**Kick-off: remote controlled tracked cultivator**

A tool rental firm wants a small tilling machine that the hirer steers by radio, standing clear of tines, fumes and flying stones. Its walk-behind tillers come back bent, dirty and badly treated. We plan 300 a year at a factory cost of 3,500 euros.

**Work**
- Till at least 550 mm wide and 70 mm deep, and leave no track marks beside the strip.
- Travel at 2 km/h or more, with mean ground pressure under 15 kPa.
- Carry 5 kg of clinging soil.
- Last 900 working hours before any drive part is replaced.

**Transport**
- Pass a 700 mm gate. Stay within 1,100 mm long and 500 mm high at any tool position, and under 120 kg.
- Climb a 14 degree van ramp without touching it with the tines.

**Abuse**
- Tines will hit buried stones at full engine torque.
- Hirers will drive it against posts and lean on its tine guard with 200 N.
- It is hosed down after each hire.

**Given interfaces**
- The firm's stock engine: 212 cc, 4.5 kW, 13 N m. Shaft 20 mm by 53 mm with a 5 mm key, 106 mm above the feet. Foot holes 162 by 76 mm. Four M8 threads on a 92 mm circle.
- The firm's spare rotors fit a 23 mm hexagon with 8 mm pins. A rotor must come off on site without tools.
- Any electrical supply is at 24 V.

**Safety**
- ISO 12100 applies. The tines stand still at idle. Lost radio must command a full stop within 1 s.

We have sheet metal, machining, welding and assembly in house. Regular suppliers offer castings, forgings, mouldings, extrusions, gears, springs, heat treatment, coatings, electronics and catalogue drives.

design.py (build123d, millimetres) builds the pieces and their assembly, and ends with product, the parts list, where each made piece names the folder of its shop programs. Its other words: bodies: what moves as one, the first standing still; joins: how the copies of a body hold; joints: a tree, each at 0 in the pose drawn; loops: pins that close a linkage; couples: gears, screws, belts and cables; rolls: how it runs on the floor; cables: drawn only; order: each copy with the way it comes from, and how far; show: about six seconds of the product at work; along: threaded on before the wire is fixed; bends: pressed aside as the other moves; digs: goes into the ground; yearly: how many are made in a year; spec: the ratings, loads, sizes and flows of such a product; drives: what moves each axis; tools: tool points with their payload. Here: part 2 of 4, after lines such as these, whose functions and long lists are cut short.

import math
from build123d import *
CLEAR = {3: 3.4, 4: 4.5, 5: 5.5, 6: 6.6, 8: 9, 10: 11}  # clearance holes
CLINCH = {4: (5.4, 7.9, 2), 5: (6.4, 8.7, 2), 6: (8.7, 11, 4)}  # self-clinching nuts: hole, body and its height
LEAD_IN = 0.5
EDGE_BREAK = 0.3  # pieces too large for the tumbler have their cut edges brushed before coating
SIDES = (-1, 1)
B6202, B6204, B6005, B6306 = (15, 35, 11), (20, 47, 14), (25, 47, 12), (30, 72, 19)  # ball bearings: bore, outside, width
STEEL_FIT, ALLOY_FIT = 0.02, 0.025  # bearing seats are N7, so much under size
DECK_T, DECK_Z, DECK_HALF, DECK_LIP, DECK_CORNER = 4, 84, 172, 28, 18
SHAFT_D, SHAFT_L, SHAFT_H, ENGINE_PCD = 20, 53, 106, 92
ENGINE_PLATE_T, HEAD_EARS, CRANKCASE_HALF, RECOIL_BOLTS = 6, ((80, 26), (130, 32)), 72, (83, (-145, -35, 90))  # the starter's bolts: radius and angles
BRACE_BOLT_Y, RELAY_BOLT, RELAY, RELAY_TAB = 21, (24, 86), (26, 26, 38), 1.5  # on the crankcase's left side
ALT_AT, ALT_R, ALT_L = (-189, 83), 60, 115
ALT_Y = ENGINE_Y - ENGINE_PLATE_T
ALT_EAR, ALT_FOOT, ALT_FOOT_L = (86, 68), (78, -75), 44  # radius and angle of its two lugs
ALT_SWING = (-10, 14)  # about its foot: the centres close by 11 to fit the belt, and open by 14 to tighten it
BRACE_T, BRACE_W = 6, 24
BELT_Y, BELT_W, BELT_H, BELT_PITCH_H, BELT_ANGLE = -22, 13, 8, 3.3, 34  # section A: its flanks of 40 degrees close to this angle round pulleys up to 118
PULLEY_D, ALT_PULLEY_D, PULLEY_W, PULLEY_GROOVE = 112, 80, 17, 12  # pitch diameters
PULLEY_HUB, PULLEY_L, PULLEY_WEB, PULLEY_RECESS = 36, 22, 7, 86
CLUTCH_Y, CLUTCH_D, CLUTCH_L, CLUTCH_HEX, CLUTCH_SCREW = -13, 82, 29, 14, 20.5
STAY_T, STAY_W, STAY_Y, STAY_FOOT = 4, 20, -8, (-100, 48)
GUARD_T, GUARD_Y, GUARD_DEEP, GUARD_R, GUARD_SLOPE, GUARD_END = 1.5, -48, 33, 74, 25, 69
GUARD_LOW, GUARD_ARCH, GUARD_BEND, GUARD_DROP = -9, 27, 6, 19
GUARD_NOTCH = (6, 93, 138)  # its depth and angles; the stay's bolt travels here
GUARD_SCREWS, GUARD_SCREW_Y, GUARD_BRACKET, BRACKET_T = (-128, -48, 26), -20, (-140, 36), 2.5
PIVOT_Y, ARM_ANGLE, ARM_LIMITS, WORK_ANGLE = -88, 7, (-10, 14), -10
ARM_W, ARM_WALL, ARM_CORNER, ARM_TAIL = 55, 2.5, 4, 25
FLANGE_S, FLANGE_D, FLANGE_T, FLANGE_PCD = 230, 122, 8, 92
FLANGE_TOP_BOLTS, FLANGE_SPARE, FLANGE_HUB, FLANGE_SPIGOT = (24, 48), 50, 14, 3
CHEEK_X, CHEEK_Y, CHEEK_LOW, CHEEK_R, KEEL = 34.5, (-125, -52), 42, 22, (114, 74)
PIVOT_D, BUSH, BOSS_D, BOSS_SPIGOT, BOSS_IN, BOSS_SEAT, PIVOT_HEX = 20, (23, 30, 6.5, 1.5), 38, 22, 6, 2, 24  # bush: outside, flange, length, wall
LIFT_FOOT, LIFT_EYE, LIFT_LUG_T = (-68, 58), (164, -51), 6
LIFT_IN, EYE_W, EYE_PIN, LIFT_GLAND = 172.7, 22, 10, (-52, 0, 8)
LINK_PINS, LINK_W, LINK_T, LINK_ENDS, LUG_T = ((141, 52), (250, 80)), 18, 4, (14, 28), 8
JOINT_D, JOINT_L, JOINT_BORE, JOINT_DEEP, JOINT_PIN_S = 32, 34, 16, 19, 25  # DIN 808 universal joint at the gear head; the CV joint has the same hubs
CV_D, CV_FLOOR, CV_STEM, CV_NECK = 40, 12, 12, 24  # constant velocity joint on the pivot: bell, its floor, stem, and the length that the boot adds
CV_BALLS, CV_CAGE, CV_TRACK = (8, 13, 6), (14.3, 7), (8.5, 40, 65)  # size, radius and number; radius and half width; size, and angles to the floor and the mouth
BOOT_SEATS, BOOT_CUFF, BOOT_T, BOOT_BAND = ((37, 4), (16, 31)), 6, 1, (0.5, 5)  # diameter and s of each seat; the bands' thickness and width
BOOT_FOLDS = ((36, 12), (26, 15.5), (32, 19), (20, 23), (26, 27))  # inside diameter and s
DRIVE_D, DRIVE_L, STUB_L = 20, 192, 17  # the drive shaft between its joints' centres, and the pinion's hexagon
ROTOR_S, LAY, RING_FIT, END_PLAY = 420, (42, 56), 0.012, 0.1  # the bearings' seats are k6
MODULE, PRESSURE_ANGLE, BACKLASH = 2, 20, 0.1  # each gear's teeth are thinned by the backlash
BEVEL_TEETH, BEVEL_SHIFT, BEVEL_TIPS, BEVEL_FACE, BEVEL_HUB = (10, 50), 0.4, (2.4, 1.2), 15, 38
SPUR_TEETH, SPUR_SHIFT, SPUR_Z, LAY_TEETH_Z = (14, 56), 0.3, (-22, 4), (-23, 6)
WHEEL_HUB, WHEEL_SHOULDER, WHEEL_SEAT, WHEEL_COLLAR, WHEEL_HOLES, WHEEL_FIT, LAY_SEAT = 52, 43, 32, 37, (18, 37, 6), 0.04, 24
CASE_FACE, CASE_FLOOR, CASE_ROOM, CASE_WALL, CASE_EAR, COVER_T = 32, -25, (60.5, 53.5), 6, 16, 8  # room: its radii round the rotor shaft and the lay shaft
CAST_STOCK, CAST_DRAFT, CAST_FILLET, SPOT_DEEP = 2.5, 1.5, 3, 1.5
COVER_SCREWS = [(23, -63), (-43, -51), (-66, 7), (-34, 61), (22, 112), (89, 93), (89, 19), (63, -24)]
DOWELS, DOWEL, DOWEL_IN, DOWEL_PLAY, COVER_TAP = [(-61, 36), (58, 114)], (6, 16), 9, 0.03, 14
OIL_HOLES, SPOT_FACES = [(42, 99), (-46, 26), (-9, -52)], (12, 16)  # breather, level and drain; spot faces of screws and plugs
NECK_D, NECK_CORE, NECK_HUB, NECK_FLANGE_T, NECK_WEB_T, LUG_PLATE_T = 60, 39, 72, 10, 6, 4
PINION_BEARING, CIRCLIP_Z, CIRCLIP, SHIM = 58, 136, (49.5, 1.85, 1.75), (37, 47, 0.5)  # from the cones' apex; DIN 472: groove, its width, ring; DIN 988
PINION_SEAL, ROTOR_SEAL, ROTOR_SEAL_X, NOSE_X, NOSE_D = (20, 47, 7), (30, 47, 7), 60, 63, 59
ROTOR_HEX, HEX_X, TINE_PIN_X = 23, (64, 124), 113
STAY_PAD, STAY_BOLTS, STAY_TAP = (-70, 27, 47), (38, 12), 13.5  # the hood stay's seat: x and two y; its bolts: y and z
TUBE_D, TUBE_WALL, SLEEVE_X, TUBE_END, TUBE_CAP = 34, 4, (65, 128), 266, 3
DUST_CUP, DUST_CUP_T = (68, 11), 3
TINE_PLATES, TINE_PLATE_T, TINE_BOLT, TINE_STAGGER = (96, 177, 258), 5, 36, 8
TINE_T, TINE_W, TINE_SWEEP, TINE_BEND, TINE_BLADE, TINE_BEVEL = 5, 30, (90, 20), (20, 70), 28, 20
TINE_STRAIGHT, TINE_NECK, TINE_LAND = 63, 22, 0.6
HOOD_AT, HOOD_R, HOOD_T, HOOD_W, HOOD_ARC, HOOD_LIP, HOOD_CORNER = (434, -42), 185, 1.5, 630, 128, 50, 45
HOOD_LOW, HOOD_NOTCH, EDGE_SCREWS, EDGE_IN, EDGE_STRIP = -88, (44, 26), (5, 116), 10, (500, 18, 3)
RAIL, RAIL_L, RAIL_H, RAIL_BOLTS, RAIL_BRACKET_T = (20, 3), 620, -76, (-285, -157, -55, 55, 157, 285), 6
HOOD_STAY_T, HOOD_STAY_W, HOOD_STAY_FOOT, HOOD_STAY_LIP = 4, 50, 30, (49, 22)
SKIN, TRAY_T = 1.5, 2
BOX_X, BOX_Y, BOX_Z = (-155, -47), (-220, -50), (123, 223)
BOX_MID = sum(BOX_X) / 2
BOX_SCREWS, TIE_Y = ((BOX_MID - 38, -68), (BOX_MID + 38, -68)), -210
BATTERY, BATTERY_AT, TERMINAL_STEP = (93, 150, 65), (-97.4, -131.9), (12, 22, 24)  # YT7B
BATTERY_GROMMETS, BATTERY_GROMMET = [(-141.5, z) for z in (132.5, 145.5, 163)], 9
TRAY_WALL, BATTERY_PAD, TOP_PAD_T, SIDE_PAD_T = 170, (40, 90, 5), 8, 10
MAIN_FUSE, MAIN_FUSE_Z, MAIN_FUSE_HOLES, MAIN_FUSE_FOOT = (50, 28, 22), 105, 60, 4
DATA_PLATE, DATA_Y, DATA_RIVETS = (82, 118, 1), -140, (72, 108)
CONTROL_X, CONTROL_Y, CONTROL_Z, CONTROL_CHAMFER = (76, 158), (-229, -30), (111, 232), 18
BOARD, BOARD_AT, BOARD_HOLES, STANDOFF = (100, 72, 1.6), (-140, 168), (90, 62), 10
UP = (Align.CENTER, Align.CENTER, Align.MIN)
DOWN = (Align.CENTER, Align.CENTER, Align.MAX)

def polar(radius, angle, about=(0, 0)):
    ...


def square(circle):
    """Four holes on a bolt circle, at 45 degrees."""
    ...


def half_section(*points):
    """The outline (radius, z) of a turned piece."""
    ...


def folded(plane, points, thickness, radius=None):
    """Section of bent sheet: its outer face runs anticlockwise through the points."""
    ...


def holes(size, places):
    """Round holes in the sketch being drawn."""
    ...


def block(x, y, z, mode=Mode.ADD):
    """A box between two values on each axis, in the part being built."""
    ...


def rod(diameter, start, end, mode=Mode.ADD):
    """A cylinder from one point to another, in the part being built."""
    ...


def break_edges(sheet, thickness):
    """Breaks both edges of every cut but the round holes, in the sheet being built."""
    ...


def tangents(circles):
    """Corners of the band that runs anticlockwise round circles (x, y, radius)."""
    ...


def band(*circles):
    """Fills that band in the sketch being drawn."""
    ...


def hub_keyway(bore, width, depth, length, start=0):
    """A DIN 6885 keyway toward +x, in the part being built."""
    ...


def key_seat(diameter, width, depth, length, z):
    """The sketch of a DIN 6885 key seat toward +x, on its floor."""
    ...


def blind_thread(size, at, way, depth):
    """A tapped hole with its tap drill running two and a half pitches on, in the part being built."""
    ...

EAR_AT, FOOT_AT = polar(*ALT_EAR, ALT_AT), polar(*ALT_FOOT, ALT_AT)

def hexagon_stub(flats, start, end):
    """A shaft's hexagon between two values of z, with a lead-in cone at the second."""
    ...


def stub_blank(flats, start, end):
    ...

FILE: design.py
def make_belt():
    """Its middle plane is z = 0, with the crankshaft at the origin."""
    low = BELT_W / 2 - BELT_H * math.tan(math.radians(BELT_ANGLE / 2))
    a, b, c, d = tangents([(0, 0, PULLEY_D / 2), (*ALT_AT, ALT_PULLEY_D / 2)])
    with BuildPart() as belt:
        with BuildLine() as pitch_line:
            upper = Line(a, b)
            TangentArc(b, c, tangent=upper % 1)
            lower = Line(c, d)
            TangentArc(d, a, tangent=lower % 1)
        with BuildSketch(Plane(origin=a, x_dir=Vector(a).normalized(), z_dir=upper % 0)):
            Polygon((BELT_PITCH_H, -BELT_W / 2), (BELT_PITCH_H, BELT_W / 2), (BELT_PITCH_H - BELT_H, low), (BELT_PITCH_H - BELT_H, -low), align=None)
        sweep(path=pitch_line.wire())
    return belt.part


def swung(at, angle):
    """Where a point of the alternator lies when this is turned about its foot."""
    x, y = at[0] - FOOT_AT[0], at[1] - FOOT_AT[1]
    return polar(math.hypot(x, y), math.degrees(math.atan2(y, x)) + angle, FOOT_AT)


def make_engine_plate(brushed=True):
    with BuildPart() as plate:
        with BuildSketch():
            band((0, 0, 62), (*STAY_FOOT, 13), (*FOOT_AT, 14))
            band((0, 0, 62), (*HEAD_EARS[1], 19))
            holes(2 * ALT_R + 6, [swung(ALT_AT, ALT_SWING[0])])
            holes(PULLEY_HUB + 6, [(0, 0)])
            holes(CLEAR[8], [*square(ENGINE_PCD), *HEAD_EARS, STAY_FOOT])
            holes(10.4, [FOOT_AT])
        extrude(amount=ENGINE_PLATE_T)
        if brushed:
            break_edges(plate, ENGINE_PLATE_T)
    return plate.part


BRACE_Y = ALT_FOOT_L + BRACE_T


def make_alternator_brace():
    """It carries the rear of the alternator's foot on the crankcase, and lifts the mount's resonance well above the engine's speed."""
    wall, half = -CRANKCASE_HALF, BRACE_W / 2
    with BuildPart() as brace:
        extrude(folded(Plane.XY, [(wall, BRACE_BOLT_Y - half), (wall, BRACE_Y), (FOOT_AT[0] - half - 2, BRACE_Y)], BRACE_T), amount=half, both=True)
        rod(CLEAR[8], (wall, BRACE_BOLT_Y, 0), (wall - BRACE_T, BRACE_BOLT_Y, 0), Mode.SUBTRACT)
        rod(CLEAR[10], (FOOT_AT[0], BRACE_Y, 0), (FOOT_AT[0], ALT_FOOT_L, 0), Mode.SUBTRACT)
    return brace.part


def make_stay():
    inner, outer = (swung(EAR_AT, angle) for angle in ALT_SWING)
    with BuildLine() as travel:
        ThreePointArc(inner, EAR_AT, outer)
    with BuildPart() as stay:
        with BuildSketch() as outline:
            SlotArc(travel.wire(), STAY_W)
            band((*inner, STAY_W / 2), (*STAY_FOOT, STAY_W / 2))
            fillet(outline.vertices().sort_by_distance(polar(STAY_W, -135, inner))[0], 12)
            SlotArc(travel.wire(), CLEAR[8], mode=Mode.SUBTRACT)
            holes(CLEAR[8], [STAY_FOOT])
        extrude(amount=STAY_T)
    return stay.part


def make_stay_spacer():
    with BuildPart() as spacer:
        Cylinder(9, ALT_Y - STAY_Y, align=UP)
        chamfer(spacer.edges().group_by(Axis.Z)[-1], LEAD_IN)
        Hole(8.5 / 2)
    return spacer.part


# The guard's pieces are drawn level with its top: u runs down the slope, v square to it
def level(x, z):
    return polar(math.hypot(x, z), math.degrees(math.atan2(z, x)) + GUARD_SLOPE)


GUARD_AT = level(*ALT_AT)
GUARD_TOP = GUARD_AT[1] + GUARD_R
GUARD_TIP = ((GUARD_END - GUARD_TOP * math.sin(math.radians(GUARD_SLOPE))) / math.cos(math.radians(GUARD_SLOPE)), GUARD_TOP)
GUARD_WRAP = 198


def make_belt_guard_face(brushed=True):
    start = polar(GUARD_R, 90 + GUARD_WRAP, GUARD_AT)
    with BuildPart() as face:
        with BuildSketch() as outline:
            Polygon(start, level(-40, GUARD_LOW), level(GUARD_END, GUARD_LOW), GUARD_TIP, (GUARD_AT[0], GUARD_TOP), GUARD_AT, align=None)
            fillet(outline.vertices().sort_by_distance(level(GUARD_END, GUARD_LOW))[0], 24)
            fillet(outline.vertices().sort_by_distance(GUARD_TIP)[0], GUARD_BEND + GUARD_T)
            with Locations(GUARD_AT):
                Circle(GUARD_R)
            holes(2 * GUARD_ARCH, [level(0, 6)])
        extrude(amount=GUARD_T)
        if brushed:
            break_edges(face, GUARD_T)
    return face.part


def make_belt_guard_rim(brushed=True):
    with BuildPart() as rim:
        with BuildSketch():
            with BuildLine():
                FilletPolyline(level(GUARD_END, GUARD_DROP), GUARD_TIP, (GUARD_AT[0], GUARD_TOP), radius=GUARD_BEND + GUARD_T)
                CenterArc(GUARD_AT, GUARD_R, 90, GUARD_WRAP)
                offset(amount=GUARD_T, side=Side.LEFT)
            make_face()
        extrude(amount=GUARD_T - GUARD_DEEP)
        with BuildSketch(Plane.XY.offset(GUARD_T - GUARD_DEEP)):
            Polygon(GUARD_AT, *[polar(2 * GUARD_R, angle, GUARD_AT) for angle in GUARD_NOTCH[1:]], align=None)
        extrude(amount=GUARD_NOTCH[0], mode=Mode.SUBTRACT)
        for u in GUARD_SCREWS:
            z = GUARD_Y + GUARD_T - GUARD_SCREW_Y
            rod(CLEAR[5], (u, GUARD_TOP + 1, z), (u, GUARD_TOP - 3, z), Mode.SUBTRACT)
        if brushed:
            break_edges(rim, GUARD_T)
    return rim.part


BRACKET_BOLTS = [level(*at) for at in square(ENGINE_PCD)[:2]]


def make_guard_bracket():
    """Its back lies on z = 0."""
    top, (u0, u1), reach = GUARD_TOP - GUARD_T, GUARD_BRACKET, ALT_Y - GUARD_SCREW_Y
    with BuildPart() as bracket:
        extrude(folded(Plane.YZ.offset(u0), [(0, 0), (top, 0), (top, reach + 8)], BRACKET_T), amount=u1 - u0, dir=(1, 0, 0))
        with BuildSketch():
            Polygon((u0, top), (u0, top - 26), (-58, 2), (-28, 2), (-14, 28), (u1, 28), (u1, top), align=None)
            holes(CLEAR[8], BRACKET_BOLTS)
        extrude(amount=reach + 8, mode=Mode.INTERSECT)
        for u in GUARD_SCREWS:
            rod(CLINCH[5][0], (u, top, reach), (u, top - BRACKET_T, reach), Mode.SUBTRACT)
    return bracket.part


# ---------------------------------------------------------------- arm: round pieces have z = s

def make_arm_tube():
    with BuildPart() as tube:
        with BuildSketch(Plane.XY.offset(-ARM_TAIL)):
            RectangleRounded(ARM_W, ARM_W, ARM_CORNER)
            RectangleRounded(ARM_W - 2 * ARM_WALL, ARM_W - 2 * ARM_WALL, ARM_CORNER - ARM_WALL, mode=Mode.SUBTRACT)
        extrude(amount=ARM_TAIL + FLANGE_S - FLANGE_T)
        rod(BOSS_SPIGOT, (-ARM_W, 0, 0), (ARM_W, 0, 0), Mode.SUBTRACT)
    return tube.part


FLANGE_M8 = square(FLANGE_PCD)
FLANGE_M6 = [(i * FLANGE_TOP_BOLTS[0], FLANGE_TOP_BOLTS[1]) for i in SIDES]
FLANGE_PLAIN = [(i * FLANGE_SPARE, 0) for i in SIDES]


def drilled(size, places, start, end):
    """Holes along z, in the part being built."""
    for x, y in places:
        rod(size, (x, y, start), (x, y, end), Mode.SUBTRACT)


def make_arm_flange():
    """The joint's face lies on z = 0. The spigot centres the gear head, and the bore holds the drive shaft's yoke up for the pinion to enter."""
    r, hub, back = FLANGE_D / 2, ARM_W / 2 - ARM_WALL - 0.3, -FLANGE_T - FLANGE_HUB
    bore, spigot, c = JOINT_D / 2 + 1, B6204[1] / 2 - 0.04, LEAD_IN
    with BuildPart() as flange:
        revolve(half_section((hub - 2, back), (hub - 1, back), (hub, back + 1), (hub, -FLANGE_T), (r, -FLANGE_T), (r, -1), (r - 1, 0), (spigot, 0), (spigot, FLANGE_SPIGOT - c),
                             (spigot - c, FLANGE_SPIGOT), (bore, FLANGE_SPIGOT), (bore, back + 10)), axis=Axis.Z)
        drilled(CLEAR[8], FLANGE_M8, 0, -FLANGE_T)
        drilled(CLEAR[6], FLANGE_M6 + FLANGE_PLAIN, 0, -FLANGE_T)
    return flange.part


PIVOT_PLAY, PIVOT_SCREW = 0.1, (10, 1)  # play on each side; the pins' fine thread
BOSS_H = CHEEK_X - BUSH[3] - PIVOT_PLAY - ARM_W / 2


def make_pivot_boss():
    with BuildPart() as boss:
        Cylinder(BOSS_D / 2, BOSS_H, align=UP)
        Cylinder(BOSS_SPIGOT / 2 - 0.1, BOSS_IN, align=DOWN)
        chamfer(boss.edges().group_by(Axis.Z)[0], LEAD_IN)
        with Locations((0, 0, BOSS_H)):
            CounterBoreHole(PIVOT_SCREW[0] / 2, PIVOT_D / 2, BOSS_SEAT)  # the pin's shank and shoulder take the load here, not its thread
    return boss.part


PIVOT_SHANK, PIVOT_THREAD, PIVOT_HEAD, PIVOT_RELIEF = BOSS_SEAT + BUSH[2] + 0.3, BOSS_IN + BOSS_H - BOSS_SEAT, 5, (8.4, 1.5)


def make_pivot_pin():
    """Its shoulder lies on z = 0, the thread points to -z; it is set with thread lock at 45 N m."""
    r, screw, neck, relief = PIVOT_D / 2 - 0.02, PIVOT_SCREW[0] / 2, PIVOT_RELIEF[0] / 2, -PIVOT_RELIEF[1]
    with BuildPart() as pin:
        revolve(half_section((0, -PIVOT_THREAD), (screw - 1, -PIVOT_THREAD), (screw, 1 - PIVOT_THREAD), (screw, relief), (neck, relief), (neck, 0), (r - LEAD_IN, 0), (r, LEAD_IN),
                             (r, PIVOT_SHANK), (0, PIVOT_SHANK)), axis=Axis.Z)
        with BuildSketch(Plane.XY.offset(PIVOT_SHANK)):
            RegularPolygon(PIVOT_HEX / 2, 6, major_radius=False)
        extrude(amount=PIVOT_HEAD)
    return pin.part


def eye_lug(foot, pin, radius, thickness, hole):
    """A lug that stands on y = 0 between the two x of its foot."""
    with BuildPart() as lug:
        with BuildSketch():
            band((foot[0], 0, 1), (foot[1], 0, 1), (*pin, radius))
            Rectangle(400, 20, align=(Align.CENTER, Align.MAX), mode=Mode.SUBTRACT)
            holes(hole, [pin])
        extrude(amount=thickness / 2, both=True)
    return lug.part


def make_lift_lug():
    return eye_lug((-40, 40), (0, -LIFT_EYE[1] - ARM_W / 2), 13, LIFT_LUG_T, EYE_PIN + 0.3)


def make_link_lug():
    return eye_lug((-15, 15), (0, LINK_PINS[0][1] - ARM_W / 2), 10, LUG_T, CLEAR[6])


NECK_S = FLANGE_S + NECK_FLANGE_T


def make_lug_plate():
    """It lies behind the gear case's flange, under the four upper nuts."""
    with BuildPart() as plate:
        with BuildSketch() as outline:
            Circle(FLANGE_D / 2)
            holes(NECK_HUB + 2, [(0, 0)])
            Polygon((0, 0), polar(2 * FLANGE_D, 30), polar(2 * FLANGE_D, 150), align=None, mode=Mode.INTERSECT)
            fillet(outline.vertices(), 4)
            holes(CLEAR[8], FLANGE_M8[:2])
            holes(CLEAR[6], FLANGE_M6)
        extrude(amount=LUG_PLATE_T)
    return plate.part


def make_head_lug():
    s, h, low, rim = LINK_PINS[1][0] - NECK_S, LINK_PINS[1][1], NECK_HUB / 2 + 4, FLANGE_D / 2
    with BuildPart() as lug:
        with BuildSketch() as outline:
            Polygon((LUG_PLATE_T, low), (2 * s, low), (2 * s, h + s), (0, h + s), (0, rim + 6), (LUG_PLATE_T, rim), align=None)
            fillet(outline.vertices().group_by(Axis.Y)[-1], s - 1)
            holes(CLEAR[6], [(s, h)])
        extrude(amount=LUG_T / 2, both=True)
    return lug.part


LINK_L = math.dist(*LINK_PINS)


def make_top_link():
    with BuildPart() as link:
        with BuildSketch():
            with Locations((-LINK_ENDS[0], 0)):
                RectangleRounded(LINK_L + sum(LINK_ENDS), LINK_W, 6, align=(Align.MIN, Align.CENTER))
            holes(CLEAR[6], [(0, 0), (LINK_L, 0)])
        extrude(amount=LINK_T / 2, both=True)
    return link.part


def joint_yoke():
    """The cross lies at the origin, the hub toward +z, the ears on the x axis."""
    with BuildPart() as yoke:
        rod(JOINT_D, (0, 0, 14), (0, 0, JOINT_L))
        with BuildSketch(Plane.YZ):
            band((0, 0, 6), (0, 16, 7))
        extrude(amount=14, both=True)
        block((-10, 10), (-10, 10), (-10, 14), Mode.SUBTRACT)
        rod(7.1, (-15, 0, 0), (15, 0, 0), Mode.SUBTRACT)
    return yoke.part


def hexagon_bore():
    """A hub's greased bore that slides on its hexagon, in the part being built."""
    with BuildSketch(Plane.XY.offset(JOINT_L)) as hexagon:
        RegularPolygon(CLUTCH_HEX / 2 + 0.03, 6, major_radius=False)
    extrude(hexagon.sketch, amount=-JOINT_DEEP, mode=Mode.SUBTRACT)
    with Locations((0, 0, JOINT_L)):
        Cone(CLUTCH_HEX / 2 - 0.5, CLUTCH_HEX / 2 + 1.5, 2, align=DOWN, mode=Mode.SUBTRACT)


def make_head_yoke():
    with BuildPart() as yoke:
        add(joint_yoke())
        hexagon_bore()
    return yoke.part


DRIVE_END = JOINT_L - JOINT_DEEP + 1
DRIVE_PINS = (CV_NECK + JOINT_PIN_S, DRIVE_L - JOINT_PIN_S)


def pinned_bore(neck=0):
    """A hub's bore and pin hole for the drive shaft, in the part being built."""
    rod(JOINT_BORE, (0, 0, neck + DRIVE_END), (0, 0, neck + JOINT_L), Mode.SUBTRACT)
    rod(6, (-JOINT_D, 0, neck + JOINT_PIN_S), (JOINT_D, 0, neck + JOINT_PIN_S), Mode.SUBTRACT)


def make_arm_yoke():
    with BuildPart() as yoke:
        add(joint_yoke())
        pinned_bore()
    return yoke.part


def make_joint_cross():
    with BuildPart() as cross:
        Cylinder(9.9, 10)
        rod(7, (-14, 0, 0), (14, 0, 0))
        rod(7, (0, -14, 0), (0, 14, 0))
    return cross.part


def cage_section(radius, start, end):
    """The half section of a ball about the origin, between two values of z."""
    with BuildSketch(Plane.XZ) as sketch:
        Circle(radius)
        with Locations((0, start)):
            Rectangle(2 * radius, end - start, align=(Align.MIN, Align.MIN), mode=Mode.INTERSECT)
    return sketch.sketch


def make_cv_outer_race():
    """The joint's centre lies at the origin, the hub toward +z; it slides on the clutch's hexagon."""
    (seat, step), hub, (track, inward, outward) = BOOT_SEATS[0], JOINT_D / 2, CV_TRACK
    mouth = -step - BOOT_CUFF
    with BuildPart() as groove:
        with BuildSketch(Plane.XY.rotated((0, -inward, 0))):
            with Locations((CV_BALLS[1], 0)):
                Circle(track / 2)
        revolve(axis=Axis.Y, revolution_arc=inward + outward)
    with BuildPart() as race:
        revolve(half_section((0, 0), (CV_CAGE[0], mouth), (seat / 2, mouth), (seat / 2, -step), (CV_D / 2, -step), (CV_D / 2, CV_FLOOR),
                             (hub, CV_FLOOR + CV_D / 2 - hub), (hub, JOINT_L), (0, JOINT_L)), axis=Axis.Z)
        revolve(cage_section(CV_CAGE[0] + 0.03, mouth, CV_FLOOR), axis=Axis.Z, mode=Mode.SUBTRACT)
        with PolarLocations(0, CV_BALLS[2]):
            add(groove.part, mode=Mode.SUBTRACT)
        hexagon_bore()
    return race.part


def make_cv_inner_race():
    """The joint's centre lies at the origin, the stem and its hub toward +z."""
    (seat, step), stem, hub = BOOT_SEATS[1], CV_STEM / 2, CV_NECK + DRIVE_END - 2
    with BuildPart() as race:
        revolve(cage_section(CV_CAGE[0], -CV_CAGE[1], CV_CAGE[1]), axis=Axis.Z)  # cage and balls, which swing by half the angle, are drawn with the race, and the tracks wider for it
        with PolarLocations(*CV_BALLS[1:], start_angle=90):
            Sphere(CV_BALLS[0] / 2, rotation=(0, 90, 0))
        revolve(half_section((0, 0), (stem, 0), (stem, step - 2), (seat / 2, step), (seat / 2, hub), (0, hub)), axis=Axis.Z)
        rod(JOINT_D, (0, 0, hub), (0, 0, CV_NECK + JOINT_L))
        pinned_bore(CV_NECK)
    return race.part


def make_cv_boot():
    """The joint's centre lies at the origin, the large cuff on +z; the folds bend to the arm's angle."""
    large, small = ([(d, s), (d, s + BOOT_CUFF)] for d, s in BOOT_SEATS)
    start, end = large[1][1], small[0][1]
    with BuildPart() as boot:
        for wall, mode in ((BOOT_T, Mode.ADD), (0, Mode.SUBTRACT)):
            for d, s in (*large, *BOOT_FOLDS, *small):
                share = min(max((s - start) / (end - start), 0), 1)
                with BuildSketch(Rot(-share * ARM_ANGLE, 0, 0) * Pos(0, 0, s)):
                    Circle(d / 2 + wall)
            loft(ruled=True, mode=mode)
    return boot.part


BAND_S = [s + (BOOT_CUFF - BOOT_BAND[1]) / 2 for _, s in BOOT_SEATS]


def make_boot_band(seat):
    """An endless band, swaged round the cuff on that seat: it has no ear to strike the arm."""
    return make_ring(seat + 2 * BOOT_T, seat + 2 * (BOOT_T + BOOT_BAND[0]), BOOT_BAND[1])


def make_drive_shaft():
    """It floats between two joints: the CV joint takes the arm's angle, the universal joint any offset of the crankshaft from the arm's pivot."""
    tail = JOINT_BORE / 2 - 0.01
    half = [(0, DRIVE_END), (tail - LEAD_IN, DRIVE_END), (tail, DRIVE_END + LEAD_IN), (tail, JOINT_L + 1), (DRIVE_D / 2, JOINT_L + 1)]
    with BuildPart() as shaft:
        revolve(half_section(*[(r, CV_NECK + s) for r, s in half], *[(r, DRIVE_L - s) for r, s in reversed(half)]), axis=Axis.Z)
        for s in DRIVE_PINS:
            rod(6, (0, -DRIVE_D, s), (0, DRIVE_D, s), Mode.SUBTRACT)
    return shaft.part


# Lift actuator: the rear pin at the origin along y, the rod toward +z, the motor toward -x
def make_actuator_housing():
    top = LIFT_IN - 20
    with BuildPart() as housing:
        with BuildSketch(Plane.XY.offset(14)):
            with Locations((-21, 0)):
                SlotCenterToCenter(42, 46)
        extrude(amount=36)
        fillet(housing.edges().filter_by(Plane.XY), 2.5)
        block((-12, 12), (-EYE_W / 2, EYE_W / 2), (0, 15))
        rod(24, (0, -EYE_W / 2, 0), (0, EYE_W / 2, 0))
        rod(EYE_PIN + 0.2, (0, -EYE_W, 0), (0, EYE_W, 0), Mode.SUBTRACT)
        rod(35, (0, 0, 50), (0, 0, top))
        rod(38, (0, 0, top - 14), (0, 0, top))
        rod(10, LIFT_GLAND, (*LIFT_GLAND[:2], 14))  # cable gland
        rod(EYE_W + 0.3, (0, 0, 48), (0, 0, top), Mode.SUBTRACT)
    return housing.part


def make_actuator_motor():
    with BuildPart() as motor:
        rod(40, (-42, 0, 50), (-42, 0, 112))
        fillet(motor.edges().group_by(Axis.Z)[-1], 3)
    return motor.part


def make_actuator_rod():
    """The front pin at the origin."""
    with BuildPart() as ram:
        rod(EYE_W, (0, 0, 50 - LIFT_IN), (0, 0, 12))
        chamfer(ram.edges().group_by(Axis.Z)[-1], 2)
        rod(EYE_PIN + 0.2, (0, -EYE_W, 0), (0, EYE_W, 0), Mode.SUBTRACT)
    return ram.part


# ---------------------------------------------------------------- gear head

def tooth_gap(teeth, shift, module=MODULE):
    """The sketch of one gap of an involute gear, on +x."""
    pitch, pressure = teeth * module / 2, math.radians(PRESSURE_ANGLE)
    base, root, top = pitch * math.cos(pressure), pitch - (1.25 - shift) * module, pitch + (1.1 + shift) * module
    width, start = module * (math.pi / 2 - 2 * shift * math.tan(pressure)) + BACKLASH, max(base, root)

    def flank(radius, side):
        angle = math.acos(min(base / radius, 1))
        return polar(radius, side * math.degrees(width / 2 / pitch + math.tan(angle) - angle - math.tan(pressure) + pressure))

    with BuildSketch() as gap:
        with BuildLine():
            for side in SIDES:
                for shares in ((0, 0.15, 0.35), (0.35, 0.65, 1)):
                    ThreePointArc(*[flank(start + share * (top - start), side) for share in shares])
                if root < base:
                    Line(flank(root, side), flank(base, side))
            Line(flank(root, -1), flank(root, 1))
            ThreePointArc(flank(top, -1), (top, 0), flank(top, 1))
        make_face()
    return gap.sketch


def spur_gaps(teeth, shift, z):
    """Cuts the teeth, one of them on +x, between two values of z in the part being built."""
    gap = tooth_gap(teeth, shift)
    with BuildSketch(Plane.XY.offset(z[0])) as gaps:
        with PolarLocations(0, teeth, start_angle=180 / teeth):
            add(gap)
    extrude(gaps.sketch, amount=z[1] - z[0], dir=(0, 0, 1), mode=Mode.SUBTRACT)


# The bevel gears have their cones' apex at the origin
CONE_L, CONE_ANGLE = MODULE * math.hypot(*BEVEL_TEETH) / 2, math.degrees(math.atan2(*BEVEL_TEETH))
TOE = 1 - BEVEL_FACE / CONE_L


def on_cone(angle, share, height):
    """The point (radius, z) at a share of the pitch cone's length, which at full length lies so high above the cone."""
    return polar(share * height, -angle, polar(share * CONE_L, 90 - angle))


def bevel_gap(teeth, angle, shift):
    """One gap, with the flanks of the spur gear on the back cone."""
    slant = math.cos(math.radians(angle))
    with BuildPart() as gap:
        for share in (TOE - 0.02, 1.02):
            section = tooth_gap(teeth / slant, shift, share * MODULE)
            with BuildSketch(Pos(0, 0, share * CONE_L / slant) * Rot(0, angle, 0)):
                add(section)
        loft(ruled=True)
    return gap.part


APEX_S = ROTOR_S - LAY[0]
NECK_L = APEX_S - FLANGE_S
INPUT_BEARING = CIRCLIP_Z - CIRCLIP[2] - SHIM[2] - B6204[2]
NECK_FLOOR = PINION_BEARING - SHIM[2] - END_PLAY


def make_bevel_pinion():
    near, far, middle, end = (B6005[0] + RING_FIT) / 2, (B6204[0] + RING_FIT) / 2, 14, APEX_S - DRIVE_L - JOINT_L - 1
    head = [on_cone(CONE_ANGLE, share, height) for share, height in ((TOE, -2), (TOE, BEVEL_TIPS[0]), (1, BEVEL_TIPS[0]), (1, -2))]
    seat, shoulder = PINION_BEARING - 3, PINION_BEARING + B6005[2]
    with BuildPart() as pinion:
        revolve(half_section((0, head[0][1]), *head, (head[-1][0], seat - 1), (near - LEAD_IN, seat), (near, seat + 1), (near, shoulder), (middle, shoulder), (middle, INPUT_BEARING),
                             (far, INPUT_BEARING), (far, end - 3), (far - 1, end), (0, end)), axis=Axis.Z)
        add(hexagon_stub(CLUTCH_HEX, end, end + STUB_L))
        gap = bevel_gap(BEVEL_TEETH[0], CONE_ANGLE, BEVEL_SHIFT)
        with PolarLocations(0, BEVEL_TEETH[0], start_angle=180 / BEVEL_TEETH[0]):
            add(gap, mode=Mode.SUBTRACT)
    return pinion.part


# As drawn, a tooth of the lay shaft stands in a gap of the spur wheel
LAY_TURN = math.degrees(math.atan2(LAY[1], LAY[0])) + 180
ROTOR_TURN = LAY_TURN - 10.5 * 360 / SPUR_TEETH[1]


def make_bevel_wheel():
    angle, bore, hub, (front, back) = 90 - CONE_ANGLE, LAY_SEAT / 2, BEVEL_HUB / 2, (LAY_TEETH_Z[1], CASE_FACE - 1)
    rim = [on_cone(angle, share, height) for share, height in ((TOE, -7), (TOE, BEVEL_TIPS[1]), (1, BEVEL_TIPS[1]), (1, -9))]
    with BuildPart() as wheel:
        revolve(half_section((bore, front + LEAD_IN), (bore + LEAD_IN, front), (hub, front), (hub, rim[0][1]), *rim, (hub, rim[-1][1]), (hub, back), (bore, back)), axis=Axis.Z)
        gap = bevel_gap(BEVEL_TEETH[1], angle, -BEVEL_SHIFT)
        with PolarLocations(0, BEVEL_TEETH[1], start_angle=-LAY_TURN):
            add(gap, mode=Mode.SUBTRACT)
        hub_keyway(LAY_SEAT, KEY_8[0], 3.3, back)
    return wheel.part


KEY_8, KEY_10 = (8, 4, 20), (10, 5, 28)  # width, depth in the shaft, length
LAY_KEY_Z, WHEEL_KEY_Z = (LAY_TEETH_Z[1] + CASE_FACE) / 2, (SPUR_Z[1] - CASE_FACE) / 2

def lay_blank():
    journal, seat, tip, c = (B6204[0] + RING_FIT) / 2, (LAY_SEAT + WHEEL_FIT) / 2, MODULE * (SPUR_TEETH[0] / 2 + 1 + SPUR_SHIFT), LEAD_IN
    left, right, (z0, z1) = CASE_FLOOR - B6204[2], CASE_FACE + B6204[2], LAY_TEETH_Z
    return [(0, left), (journal - c, left), (journal, left + c), (journal, CASE_FLOOR), (LAY_SEAT / 2, CASE_FLOOR), (LAY_SEAT / 2, z0), (tip, z0), (tip, z1), (seat, z1),
            (seat, CASE_FACE), (journal, CASE_FACE), (journal, right - c), (journal - c, right), (0, right)]


def make_lay_shaft():
    with BuildPart() as shaft:
        revolve(half_section(*lay_blank()), axis=Axis.Z)
        spur_gaps(SPUR_TEETH[0], SPUR_SHIFT, LAY_TEETH_Z)
        extrude(key_seat(LAY_SEAT, *KEY_8, LAY_KEY_Z), amount=KEY_8[0], mode=Mode.SUBTRACT)
    return shaft.part


def wheel_blank():
    bore, hub, tip, c = WHEEL_SEAT / 2, WHEEL_HUB / 2, MODULE * (SPUR_TEETH[1] / 2 + 1 - SPUR_SHIFT), LEAD_IN
    return [(bore, -CASE_FACE), (WHEEL_SHOULDER / 2, -CASE_FACE), (hub, 2 - CASE_FACE), (hub, SPUR_Z[0] - 1), (hub + 1, SPUR_Z[0]), (tip, SPUR_Z[0]), (tip, SPUR_Z[1]), (bore + c, SPUR_Z[1]), (bore, SPUR_Z[1] - c)]


def make_spur_wheel():
    size, radius, count = WHEEL_HOLES
    with BuildPart() as wheel:
        revolve(half_section(*wheel_blank()), axis=Axis.Z)
        spur_gaps(SPUR_TEETH[1], -SPUR_SHIFT, SPUR_Z)
        with PolarLocations(radius, count, start_angle=180 / count):
            Hole(size / 2)
        hub_keyway(WHEEL_SEAT, KEY_10[0], 3.3, 2 * CASE_FACE, -CASE_FACE)
    return wheel.part


def rotor_blank():
    seat, journal, collar, step = (WHEEL_SEAT + WHEEL_FIT) / 2, (B6306[0] + RING_FIT) / 2, WHEEL_COLLAR / 2, LEAD_IN - CASE_FACE
    end = [(journal, HEX_X[0] - 3), *stub_blank(ROTOR_HEX, *HEX_X)]
    return [*[(r, -z) for r, z in reversed(end)], (journal, step), (seat, step + 2), (seat, SPUR_Z[1]), (collar, SPUR_Z[1]), (collar, CASE_FACE), (journal, CASE_FACE), *end]


TINE_PIN = 8.2


def make_rotor_shaft():
    with BuildPart() as shaft:
        revolve(half_section(*rotor_blank()), axis=Axis.Z)
        for end in SIDES:
            with BuildSketch(Plane.XY.offset(end * HEX_X[0])):
                Circle(ROTOR_HEX)
                RegularPolygon(ROTOR_HEX / 2, 6, major_radius=False, rotation=30, mode=Mode.SUBTRACT)
            extrude(amount=end * (HEX_X[1] - HEX_X[0]), mode=Mode.SUBTRACT)
            rod(TINE_PIN, (-20, 0, end * TINE_PIN_X), (20, 0, end * TINE_PIN_X), Mode.SUBTRACT)
        extrude(key_seat(WHEEL_SEAT, *KEY_10, WHEEL_KEY_Z), amount=KEY_10[0], mode=Mode.SUBTRACT)
    return shaft.part


# The case and its cover meet on z = CASE_FACE, metal to metal with flange sealant; the neck's z runs from the cones' apex toward the arm
NECK = Plane(origin=(*LAY, 0), x_dir=(0, 0, -1), z_dir=(1, 0, 0))
NECK_BACK, COVER_X = NECK_L - NECK_FLANGE_T, CASE_FACE + COVER_T
ROTOR_FLOOR = CASE_FACE + B6306[2] + END_PLAY
LAY_SEAT_DEEP, NOSE_BORE = B6204[2] + SHIM[2] + END_PLAY / 2, B6306[0] + 2
LAY_BOSS_H = LAY_SEAT_DEEP + 5


def head_outline(grow):
    """The room round the gears, in the sketch being drawn."""
    band((0, 0, CASE_ROOM[0] + grow), (*LAY, CASE_ROOM[1] + grow))


def walls(parting, end, draft):
    """The outside of case or cover from the parting, with the screws' ears and the hood stay's pad."""
    x, y0, y1 = STAY_PAD
    with BuildPart() as solid:
        for z in (parting, end):
            with BuildSketch(Plane.XY.offset(z)):
                head_outline(CASE_WALL + CAST_FILLET)
                with Locations(*COVER_SCREWS, DOWELS[1]):
                    Circle(CASE_EAR / 2 + CAST_FILLET)
                with Locations((x - CAST_STOCK - CAST_FILLET, y0 - CAST_FILLET)):
                    RectangleRounded(40, y1 - y0 + 2 * CAST_FILLET, 2 * CAST_FILLET, align=(Align.MIN, Align.MIN))
                offset(amount=-CAST_FILLET - abs(z - parting) * math.tan(math.radians(draft)))
        loft(ruled=True)
    return solid.part


def turned_about(at, side, *points, rounded_from=None):
    """A half section (radius, distance from the middle) revolved about a shaft's axis on one side; rounded_from: its first corner with a cast fillet."""
    with BuildPart() as solid:
        with BuildSketch(Plane(origin=(*at, 0), x_dir=(1, 0, 0), z_dir=(0, -side, 0))) as section:
            Polygon(*points, align=None)
            if rounded_from:
                fillet([section.vertices().sort_by_distance(point)[0] for point in points[rounded_from:-1]], CAST_FILLET)
        revolve(axis=Axis((*at, 0), (0, 0, 1)))
    return solid.part


def bearing_bosses(side, inside, outside):
    """Adds both shafts' bosses to a wall, in the part being built."""
    big, small, nose = B6306[1] / 2 + CASE_WALL, B6204[1] / 2 + CASE_WALL, NOSE_D / 2
    top, lay_top, low = ROTOR_FLOOR + 3.5, inside + LAY_BOSS_H, outside - 1
    add(turned_about((0, 0), side, (0, low), (big + 5, low), (big + 5, outside), (big + 0.5, outside), (big, top), (nose + 0.3, top), (nose, NOSE_X), (0, NOSE_X), rounded_from=3))
    add(turned_about(LAY, side, (0, low), (small + 5, low), (small + 5, outside), (small + 0.5, outside), (small, lay_top), (0, lay_top), rounded_from=3))
    with BuildSketch(Plane.XY.offset(side * low)) as bridge:
        band((0, 0, 18), (*LAY, 18))
    extrude(bridge.sketch, amount=side * (lay_top - CAST_FILLET - 1 - low), taper=10)


def seat_cores(side, inside, start):
    """The sand that hollows the two bosses of a wall, from the distance start."""
    big, small, top, lay_top = B6306[1] / 2 - CAST_STOCK, B6204[1] / 2 - CAST_STOCK, ROTOR_FLOOR - CAST_STOCK, inside + LAY_SEAT_DEEP - CAST_STOCK
    end = ROTOR_SEAL_X - CAST_STOCK
    return [turned_about((0, 0), side, (0, start), (big, start), (big - 0.8, top), (small, top), (small - 0.4, end), (0, end), rounded_from=2),
            turned_about(LAY, side, (0, start), (small, start), (small - 0.6, lay_top), (0, lay_top), rounded_from=2)]


def bearing_seats(side, inside):
    """Bores a wall for both bearings and the seal, which lies behind the nose's lip, in the part being built."""
    big, small, seal, c = (B6306[1] - ALLOY_FIT) / 2, (B6204[1] - ALLOY_FIT) / 2, ROTOR_SEAL[1] / 2, LEAD_IN
    floor = inside + LAY_SEAT_DEEP
    add(turned_about((0, 0), side, (0, inside), (big + c, inside), (big, inside + c), (big, ROTOR_FLOOR), (seal + 1, ROTOR_FLOOR), (seal, ROTOR_FLOOR + 1), (seal, ROTOR_SEAL_X),
                     (NOSE_BORE / 2, ROTOR_SEAL_X), (NOSE_BORE / 2, NOSE_X), (0, NOSE_X)), mode=Mode.SUBTRACT)
    add(turned_about(LAY, side, (0, inside), (small + c, inside), (small, inside + c), (small, floor), (0, floor)), mode=Mode.SUBTRACT)


def case_casting():
    """The gear case's outside as it is cast, parted on z = 0."""
    left, r, rim = CASE_WALL - CASE_FLOOR, NECK_D / 2, FLANGE_D / 2
    back, front, rise = NECK_BACK - CAST_STOCK + 0.5, NECK_L + CAST_STOCK - 0.5, rim * math.tan(math.radians(CAST_DRAFT))
    with BuildPart() as neck:
        with BuildSketch(Plane.XZ):
            Polygon((-rim, back), (0, back - rise), (rim, back), (rim, front), (0, front + rise), (-rim, front), align=None)
        extrude(amount=FLANGE_D, both=True)
        Cylinder(rim, 2 * front, align=UP, mode=Mode.INTERSECT)
        with BuildSketch(Plane.XZ) as section:
            Polygon((0, 30), (r, 30), (r, back), (r + 10, back), (r + 10, NECK_L), (0, NECK_L), align=None)
            fillet(section.vertices().sort_by_distance((r, back))[0], 8)
        revolve(axis=Axis.Z)
    with BuildPart() as case:
        add(walls(0, -left, CAST_DRAFT))
        fillet(case.edges().group_by(Axis.Z)[0], 2)
        add(walls(0, CASE_FACE + CAST_STOCK, CAST_DRAFT))
        bearing_bosses(-1, -CASE_FLOOR, left)
        with Locations(NECK):
            add(neck.part)  # it meets the wall and the web without a fillet
        with BuildSketch():  # the web stiffens the neck, and splits the strip of soil between the tines
            Polygon((40, -40), (LAY[0] + NECK_BACK - 12, LAY[1] - r + 3), (LAY[0] + NECK_BACK - 12, LAY[1] + r - 3), (LAY[0] + 20, LAY[1] + 52), align=None)
        extrude(amount=NECK_WEB_T / 2, both=True, taper=10)
    return case.part


def case_core(reach=1):
    """The core, which runs out of the casting by reach."""
    with BuildPart() as core:
        with BuildSketch(Plane.XY.offset(CASE_FLOOR)):
            head_outline(0)
        extrude(amount=CASE_FACE + CAST_STOCK - CASE_FLOOR)
        fillet(core.edges().group_by(Axis.Z)[0], CAST_FILLET)
        extrude(core.faces().sort_by(Axis.Z)[-1], amount=reach, taper=5)
        add(seat_cores(-1, -CASE_FLOOR, -CASE_FLOOR))
        with Locations(NECK):
            Cylinder(NECK_CORE / 2, NECK_L + 2 * CAST_STOCK + reach, align=UP)
    return core.part


def make_gear_case():
    """It is warmed to 100 C to take its bearings; so is the cover."""
    bore, (pad_x, y0, y1) = (B6204[1] - ALLOY_FIT) / 2, STAY_PAD
    with BuildPart() as neck_cuts:
        revolve(half_section((0, NECK_FLOOR), (bore, NECK_FLOOR), (bore, NECK_L - 1), (bore + 1, NECK_L), (FLANGE_D, NECK_L), (FLANGE_D, NECK_L + 10), (0, NECK_L + 10)), axis=Axis.Z)
        rod(CIRCLIP[0], (0, 0, CIRCLIP_Z - CIRCLIP[1]), (0, 0, CIRCLIP_Z))
        with Locations((0, 0, NECK_BACK - 4)):
            add(make_ring(NECK_HUB, 2 * FLANGE_D, 4))  # faced for the nuts
    with BuildPart() as case:
        add(case_casting())
        add(case_core(), mode=Mode.SUBTRACT)
        block((-CASE_ROOM[0] - 30, LAY[0] + 100), (-100, 150), (CASE_FACE, COVER_X), Mode.SUBTRACT)
        block((pad_x, pad_x - 10), (y0 - 2, y1 + 2), (-COVER_X, COVER_X), Mode.SUBTRACT)
        bearing_seats(-1, -CASE_FLOOR)
        with Locations(NECK):
            add(neck_cuts.part, mode=Mode.SUBTRACT)
            drilled(CLEAR[8], FLANGE_M8, NECK_BACK, NECK_L)
            drilled(CLEAR[6], FLANGE_M6, NECK_BACK, NECK_L)
        for at in COVER_SCREWS:
            blind_thread(6, (*at, CASE_FACE), (0, 0, -1), COVER_TAP)
        for side in SIDES:
            blind_thread(6, (pad_x, STAY_BOLTS[0], side * STAY_BOLTS[1]), (1, 0, 0), STAY_TAP)
        drilled(DOWEL[0], DOWELS, CASE_FACE, CASE_FACE - DOWEL_IN)
        drilled(DOWEL[0] - 0.2, DOWELS, CASE_FACE, CASE_FACE - DOWEL_IN - 2)
    return case.part


def cover_casting():
    """The cover's outside as it is cast, parted on its flat side."""
    with BuildPart() as cover:
        add(walls(CASE_FACE - CAST_STOCK, COVER_X + SPOT_DEEP, 2 * CAST_DRAFT))
        fillet(cover.edges().group_by(Axis.Z)[-1], 1)
        bearing_bosses(1, CASE_FACE, COVER_X + SPOT_DEEP)
    return cover.part


def make_side_cover():
    with BuildPart() as cover:
        add(cover_casting())
        split(bisect_by=Plane.XY.offset(CASE_FACE))
        bearing_seats(1, CASE_FACE)
        for size, spot, places in ((CLEAR[6], SPOT_FACES[0], COVER_SCREWS), (10, SPOT_FACES[1], OIL_HOLES)):
            drilled(size, places, CASE_FACE, COVER_X)
            drilled(spot, places, COVER_X, NOSE_X)
        drilled(DOWEL[0] + DOWEL_PLAY, DOWELS, CASE_FACE, NOSE_X)
    return cover.part


# ---------------------------------------------------------------- rotor

SLEEVE_HEX = ROTOR_HEX + 0.3


def sleeve_blank():
    (x0, x1), bore = SLEEVE_X, ROTOR_HEX / 2
    return [(bore + 2.5, x0), (TUBE_D / 2, x0), (TUBE_D / 2, x1), (bore, x1), (bore, x0 + 2.5)]


def make_tine_sleeve():
    with BuildPart() as sleeve:
        revolve(half_section(*sleeve_blank()), axis=Axis.Z)
        with BuildSketch():
            RegularPolygon(SLEEVE_HEX / 2, 6, major_radius=False, rotation=30)
        extrude(amount=SLEEVE_X[1], mode=Mode.SUBTRACT)
        rod(CLEAR[8], (-20, 0, TINE_PIN_X), (20, 0, TINE_PIN_X), Mode.SUBTRACT)  # loose on the pin, so that the hexagon drives
    return sleeve.part


def make_dust_cup():
    """It is packed with grease and turns round the gear head's nose, to keep soil and grass from the seal. Its floor lies on z = 0."""
    r, bore, mouth = DUST_CUP[0] / 2, TUBE_D / 2 + 0.15, DUST_CUP_T - DUST_CUP[1]
    with BuildPart() as cup:
        revolve(half_section((bore, 0), (r - 2.5, 0), (r - 2.5, mouth), (r, mouth), (r, DUST_CUP_T - 1), (r - 1, DUST_CUP_T), (bore, DUST_CUP_T)), axis=Axis.Z)
    return cup.part


def make_tine_tube():
    with BuildPart() as tube:
        Cylinder(TUBE_D / 2, TUBE_END - SLEEVE_X[1], align=UP)
        Hole(TUBE_D / 2 - TUBE_WALL)
    return tube.part


def make_tine_tube_cap():
    with BuildPart() as cap:
        Cylinder(TUBE_D / 2, TUBE_CAP, align=UP)
    return cap.part


TINE_HOLES = [(i * TINE_BOLT, j * TINE_BOLT) for i in SIDES for j in SIDES]


def make_tine_plate():
    with BuildPart() as plate:
        with BuildSketch():
            RectangleRounded(2 * TINE_BOLT + 26, 2 * TINE_BOLT + 26, 13)
            holes(TUBE_D + 0.4, [(0, 0)])
            holes(8.4, TINE_HOLES)
        extrude(amount=TINE_PLATE_T / 2, both=True)
    return plate.part


# A tine is drawn with its blade flat, from x = 0, its back on z = 0 and its edge toward +y; shank(hand) is where its shank lies
TINE_OUTER = TINE_BEND[0] + TINE_T
TINE_KNEE = polar(TINE_NECK, -TINE_SWEEP[1], polar(TINE_SWEEP[0], 90 - TINE_SWEEP[1], (TINE_STRAIGHT, TINE_BOLT - TINE_SWEEP[0])))


def shank(hand):
    """The rotor's plane in the tine's coordinates: the origin on the rotor's axis, z = 0 on the plate."""
    return Pos(0, 0, -TINE_OUTER) * Rot(0, -TINE_BEND[1], 0) * Pos(0, 0, TINE_OUTER) * Rot(0, 0, hand * TINE_SWEEP[1]) * Pos(-TINE_KNEE[0], -hand * TINE_KNEE[1])


def make_left_tine():
    end = polar(TINE_OUTER, 90 + TINE_BEND[1], (0, -TINE_OUTER))
    with BuildPart() as blade:
        with BuildSketch(Plane.XZ):
            with BuildLine():
                Line((TINE_BLADE, 0), (0, 0))
                TangentArc((0, 0), end, tangent=(-1, 0))
                offset(amount=TINE_T, side=Side.LEFT)
            make_face()
        extrude(amount=TINE_W / 2, both=True)
        with BuildSketch(Plane(shank(1))):
            with Locations((TINE_STRAIGHT, TINE_BOLT - TINE_SWEEP[0])):
                Circle(TINE_SWEEP[0] + TINE_W / 2)
                Circle(TINE_SWEEP[0] - TINE_W / 2, mode=Mode.SUBTRACT)
                Polygon((0, 0), (0, 200), polar(200, 90 - TINE_SWEEP[1]), align=None, mode=Mode.INTERSECT)
            with Locations(Location(TINE_KNEE, -TINE_SWEEP[1])):
                Rectangle(TINE_NECK, TINE_W, align=(Align.MAX, Align.CENTER))
            with Locations((-TINE_BOLT, TINE_BOLT)):
                Rectangle(TINE_BOLT + TINE_STRAIGHT, TINE_W, align=(Align.MIN, Align.CENTER))
                Circle(TINE_W / 2)
            holes(8.4, [(i * TINE_BOLT, TINE_BOLT) for i in SIDES])
        extrude(amount=TINE_T, dir=-Plane(shank(1)).z_dir)
        with BuildSketch(Plane.YZ):  # the cutting edge; its bevel runs out in the bend
            y, z, rise = TINE_W / 2, TINE_LAND - TINE_T, 20 * math.tan(math.radians(TINE_BEVEL))
            Polygon((y, z), (y, z + rise), (y - 20, z + rise), align=None)
        extrude(amount=2 * TINE_BLADE, both=True, mode=Mode.SUBTRACT)
    return blade.part


def make_right_tine():
    with BuildPart() as blade:
        mirror(make_left_tine(), about=Plane.XZ)
    return blade.part


# ---------------------------------------------------------------- hood: its axis is z, x points away from the chassis, y up

HOOD_END = 180 - HOOD_ARC
LIP = Plane(origin=polar(HOOD_R, HOOD_END), x_dir=(0, 0, 1), z_dir=polar(1, HOOD_END))  # the flat free edge: y runs outward along it
EDGE_HOLES = [((k - EDGE_SCREWS[0] // 2) * EDGE_SCREWS[1], 0) for k in range(EDGE_SCREWS[0])]


def make_hood(brushed=True):
    low = HOOD_LOW - HOOD_AT[1]
    with BuildPart() as hood:
        with BuildSketch():
            with BuildLine():
                Line(polar(HOOD_LIP, HOOD_END - 90, polar(HOOD_R, HOOD_END)), polar(HOOD_R, HOOD_END))
                CenterArc((0, 0), HOOD_R, HOOD_END, HOOD_ARC)
                Line((-HOOD_R, 0), (-HOOD_R, low))
                offset(amount=HOOD_T, side=Side.LEFT)
            make_face()
        extrude(amount=HOOD_W / 2, both=True)
        fillet(hood.edges().filter_by(lambda e: e.length < 2 * HOOD_T).sort_by(Axis.X)[-2:], HOOD_CORNER)
        with BuildSketch():
            Polygon((0, 0), polar(2 * HOOD_R, 180 - HOOD_NOTCH[1]), (-2 * HOOD_R, 2 * low), (0, 2 * low), align=None)
        extrude(amount=HOOD_NOTCH[0], both=True, mode=Mode.SUBTRACT)  # the neck passes here
        for z in RAIL_BOLTS:
            rod(CLEAR[6], (-HOOD_R - 1, RAIL_H - HOOD_AT[1], z), (3 - HOOD_R, RAIL_H - HOOD_AT[1], z), Mode.SUBTRACT)
        with BuildSketch(LIP):
            with Locations((0, HOOD_LIP - EDGE_IN)), Locations(*EDGE_HOLES):
                Circle(CLEAR[6] / 2)
        extrude(amount=-HOOD_T, mode=Mode.SUBTRACT)
        if brushed:
            break_edges(hood, HOOD_T)
    return hood.part


def make_edge_strip(brushed=True):
    with BuildPart() as strip:
        with BuildSketch():
            RectangleRounded(EDGE_STRIP[0], EDGE_STRIP[1], 4)
            holes(CLEAR[6], EDGE_HOLES)
        extrude(amount=EDGE_STRIP[2])
        if brushed:
            break_edges(strip, EDGE_STRIP[2])
    return strip.part


PAD_FACE, PAD_RISE = ROTOR_S - STAY_PAD[0] - HOOD_AT[0], -LAY[1] - HOOD_AT[1]


def make_hood_stay():
    """From the gear case's pad to the middle of the edge strip."""
    under, low, bolts = polar(HOOD_R - HOOD_T - EDGE_STRIP[2], HOOD_END), PAD_RISE + STAY_PAD[1], PAD_RISE + STAY_BOLTS[0]
    corners = [*[polar(t, HOOD_END - 90, under) for t in HOOD_STAY_LIP], (PAD_FACE, low + HOOD_STAY_FOOT), (PAD_FACE, low)]
    with BuildPart() as stay:
        extrude(folded(Plane.XY, corners, HOOD_STAY_T), amount=HOOD_STAY_W / 2, both=True)
        for side in SIDES:
            rod(CLEAR[6], (PAD_FACE, bolts, side * STAY_BOLTS[1]), (PAD_FACE + HOOD_STAY_T, bolts, side * STAY_BOLTS[1]), Mode.SUBTRACT)
        with BuildSketch(LIP):
            with Locations((0, HOOD_LIP - EDGE_IN)):
                Circle(CLEAR[6] / 2)
        extrude(amount=-HOOD_T - EDGE_STRIP[2] - HOOD_STAY_T, mode=Mode.SUBTRACT)
    return stay.part


def make_hood_rail():
    """The angle's corner lies on the x axis; its legs point to +y and +z."""
    leg, wall = RAIL
    with BuildPart() as rail:
        with BuildSketch(Plane.YZ):
            Polygon((0, 0), (leg, 0), (leg, wall), (wall, wall), (wall, leg), (0, leg), align=None)
        extrude(amount=RAIL_L / 2, both=True)
        chamfer(rail.edges().filter_by(Plane.YZ), EDGE_BREAK)
        for x in RAIL_BOLTS:
            rod(CLEAR[6], (x, 0, RAIL_H - HOOD_LOW), (x, wall, RAIL_H - HOOD_LOW), Mode.SUBTRACT)
    return rail.part


def make_rail_bracket():
    foot, wide = HOOD_LOW + RAIL[1] + 0.5, RAIL_BOLTS[3] + 11
    edge = [(wide, foot), (wide, RAIL_H + 10), (46, -40), (46, -20)]
    with BuildPart() as bracket:
        with BuildSketch() as outline:
            Polygon(*edge, *[(-x, h) for x, h in reversed(edge)], align=None)
            holes(NECK_HUB + 2, [(0, 0)])
            fillet(outline.vertices(), 4)
            holes(CLEAR[8], FLANGE_M8[2:])
            holes(CLEAR[6], [(x, RAIL_H) for x in RAIL_BOLTS[2:4]])
        extrude(amount=RAIL_BRACKET_T)
    return bracket.part


# ---------------------------------------------------------------- boxes and electrics; the trays and covers stand on the deck at z = 0

TRAY_X = (BOX_X[0] + SKIN + 0.3, BOX_X[1] - SKIN - 0.3)
BOX_TOP, BOX_LOW = BOX_Z[1] - DECK_Z, BOX_Z[0] - DECK_Z
FUSE_SCREWS = [(BOX_MID + i * MAIN_FUSE_HOLES / 2, MAIN_FUSE_Z) for i in SIDES]


def make_battery_tray():
    (x0, x1), back, top, bend = TRAY_X, BOX_Y[1] - SKIN, BOX_TOP - SKIN, 2 * TRAY_T
    front, wall = BOX_Y[0] - 0.5, TRAY_WALL - DECK_Z
    with BuildPart() as tray:
        extrude(folded(Plane.XZ.offset(bend - back), [(x0, wall), (x0, 0), (x1, 0), (x1, wall)], TRAY_T), amount=back - bend - front, dir=(0, -1, 0))
        extrude(folded(Plane.YZ.offset(x0 + bend), [(front, 0), (back, 0), (back, top), (back - 26, top)], TRAY_T), amount=x1 - x0 - 2 * bend, dir=(1, 0, 0))
        block((x0, x1), (front, BOX_Y[0] + SKIN + 2), (BOX_LOW, wall), Mode.SUBTRACT)  # the tie bolt draws the cover down onto these steps
        drilled(CLINCH[4][0], BOX_SCREWS, top, top - TRAY_T)
        drilled(CLINCH[6][0], [(BOX_MID, TIE_Y)], 0, TRAY_T)
        for j in SIDES:
            y = BATTERY_AT[1] + j * (BATTERY_PAD[1] / 2 + 3)
            block((x0, x0 + TRAY_T), (y, y + j * 50), (BOX_LOW, wall), Mode.SUBTRACT)  # clear of the terminals
        for size, places in ((BATTERY_GROMMET, BATTERY_GROMMETS), (CLINCH[4][0], FUSE_SCREWS)):
            for x, z in places:
                rod(size, (x, back, z - DECK_Z), (x, back - TRAY_T, z - DECK_Z), Mode.SUBTRACT)
    return tray.part


RIVET_HOLES = [(i * DATA_RIVETS[0] / 2, j * DATA_RIVETS[1] / 2) for i in SIDES for j in SIDES]


def make_battery_cover():
    y0, y1 = BOX_Y
    with BuildPart() as cover:
        extrude(folded(Plane.YZ.offset(BOX_X[0] + SKIN), [(y1, BOX_LOW), (y1, BOX_TOP), (y0, BOX_TOP), (y0, BOX_LOW)], SKIN), amount=BOX_X[1] - BOX_X[0] - 2 * SKIN, dir=(1, 0, 0))
        x, z = BATTERY_GROMMETS[-1]
        block((BOX_X[0], x + 8), (y1 - SKIN, y1), (0, z + 8 - DECK_Z), Mode.SUBTRACT)  # clears the grommets
        drilled(CLEAR[4], BOX_SCREWS, 0, BOX_TOP)
        drilled(CLEAR[6], [(BOX_MID, TIE_Y)], 0, BOX_TOP)
        drilled(3.1, [(BOX_MID + x, DATA_Y + y) for x, y in RIVET_HOLES], 0, BOX_TOP)
    return cover.part


def make_battery_cover_side():
    with BuildPart() as side:
        with BuildSketch() as outline:
            Polygon((BOX_Y[0], BOX_LOW), (BOX_Y[1], BOX_LOW), (BOX_Y[1], BOX_TOP), (BOX_Y[0], BOX_TOP), align=None)
            fillet(outline.vertices().group_by(Axis.Y)[-1], 2 * SKIN)
        extrude(amount=SKIN)
    return side.part


def make_data_plate():
    with BuildPart() as plate:
        with BuildSketch():
            RectangleRounded(DATA_PLATE[0], DATA_PLATE[1], 4)
            holes(3.1, RIVET_HOLES)
        extrude(amount=DATA_PLATE[2])
    return plate.part


def make_battery_pad():
    with BuildPart() as pad:
        Box(*BATTERY_PAD, align=UP)
    return pad.part


def make_battery_top_pad():
    with BuildPart() as pad:
        Box(*BATTERY_PAD[:2], TOP_PAD_T, align=UP)
    return pad.part


def make_battery_side_pad():
    with BuildPart() as pad:
        Box(*BATTERY_PAD[:2], SIDE_PAD_T, align=UP)
    return pad.part


POST = ((BATTERY[1] - TERMINAL_STEP[1]) / 2, TERMINAL_STEP[2] / 2)


def make_battery():
    """It lies on its side with its lid toward -x. A post with an M5 bolt stands in a step at each end."""
    w, l, h = BATTERY
    with BuildPart() as battery:
        Box(w, l, h, align=UP)
        fillet(battery.edges(), 2.5)
        for j in SIDES:
            lid, (y, z) = (-w / 2, TERMINAL_STEP[0] - w / 2), (j * POST[0], POST[1])
            block(lid, (j * l / 2, j * (l / 2 - TERMINAL_STEP[1])), (0, TERMINAL_STEP[2]), Mode.SUBTRACT)
            block(lid, (y - 6, y + 6), (z - 7, z + 7))
            rod(9, (-w / 2, y, z), (-w / 2 - 4, y, z))
    return battery.part


CONTROL_TOP, CONTROL_LOW = CONTROL_Z[1] - DECK_Z, CONTROL_Z[0] - DECK_Z
WALL_X = CONTROL_X[0] + SKIN
CONTROL_REAR = CONTROL_Y[1] - 2 * SKIN
STANDOFFS = [(BOARD_AT[0] + i * BOARD_HOLES[0] / 2, BOARD_AT[1] + j * BOARD_HOLES[1] / 2) for i in SIDES for j in SIDES]


def across(size, places, x0, x1):
    """Holes along x at (y, height above the floor), in a box being built."""
    for y, z in places:
        rod(size, (x0, y, z - DECK_Z), (x1, y, z - DECK_Z), Mode.SUBTRACT)
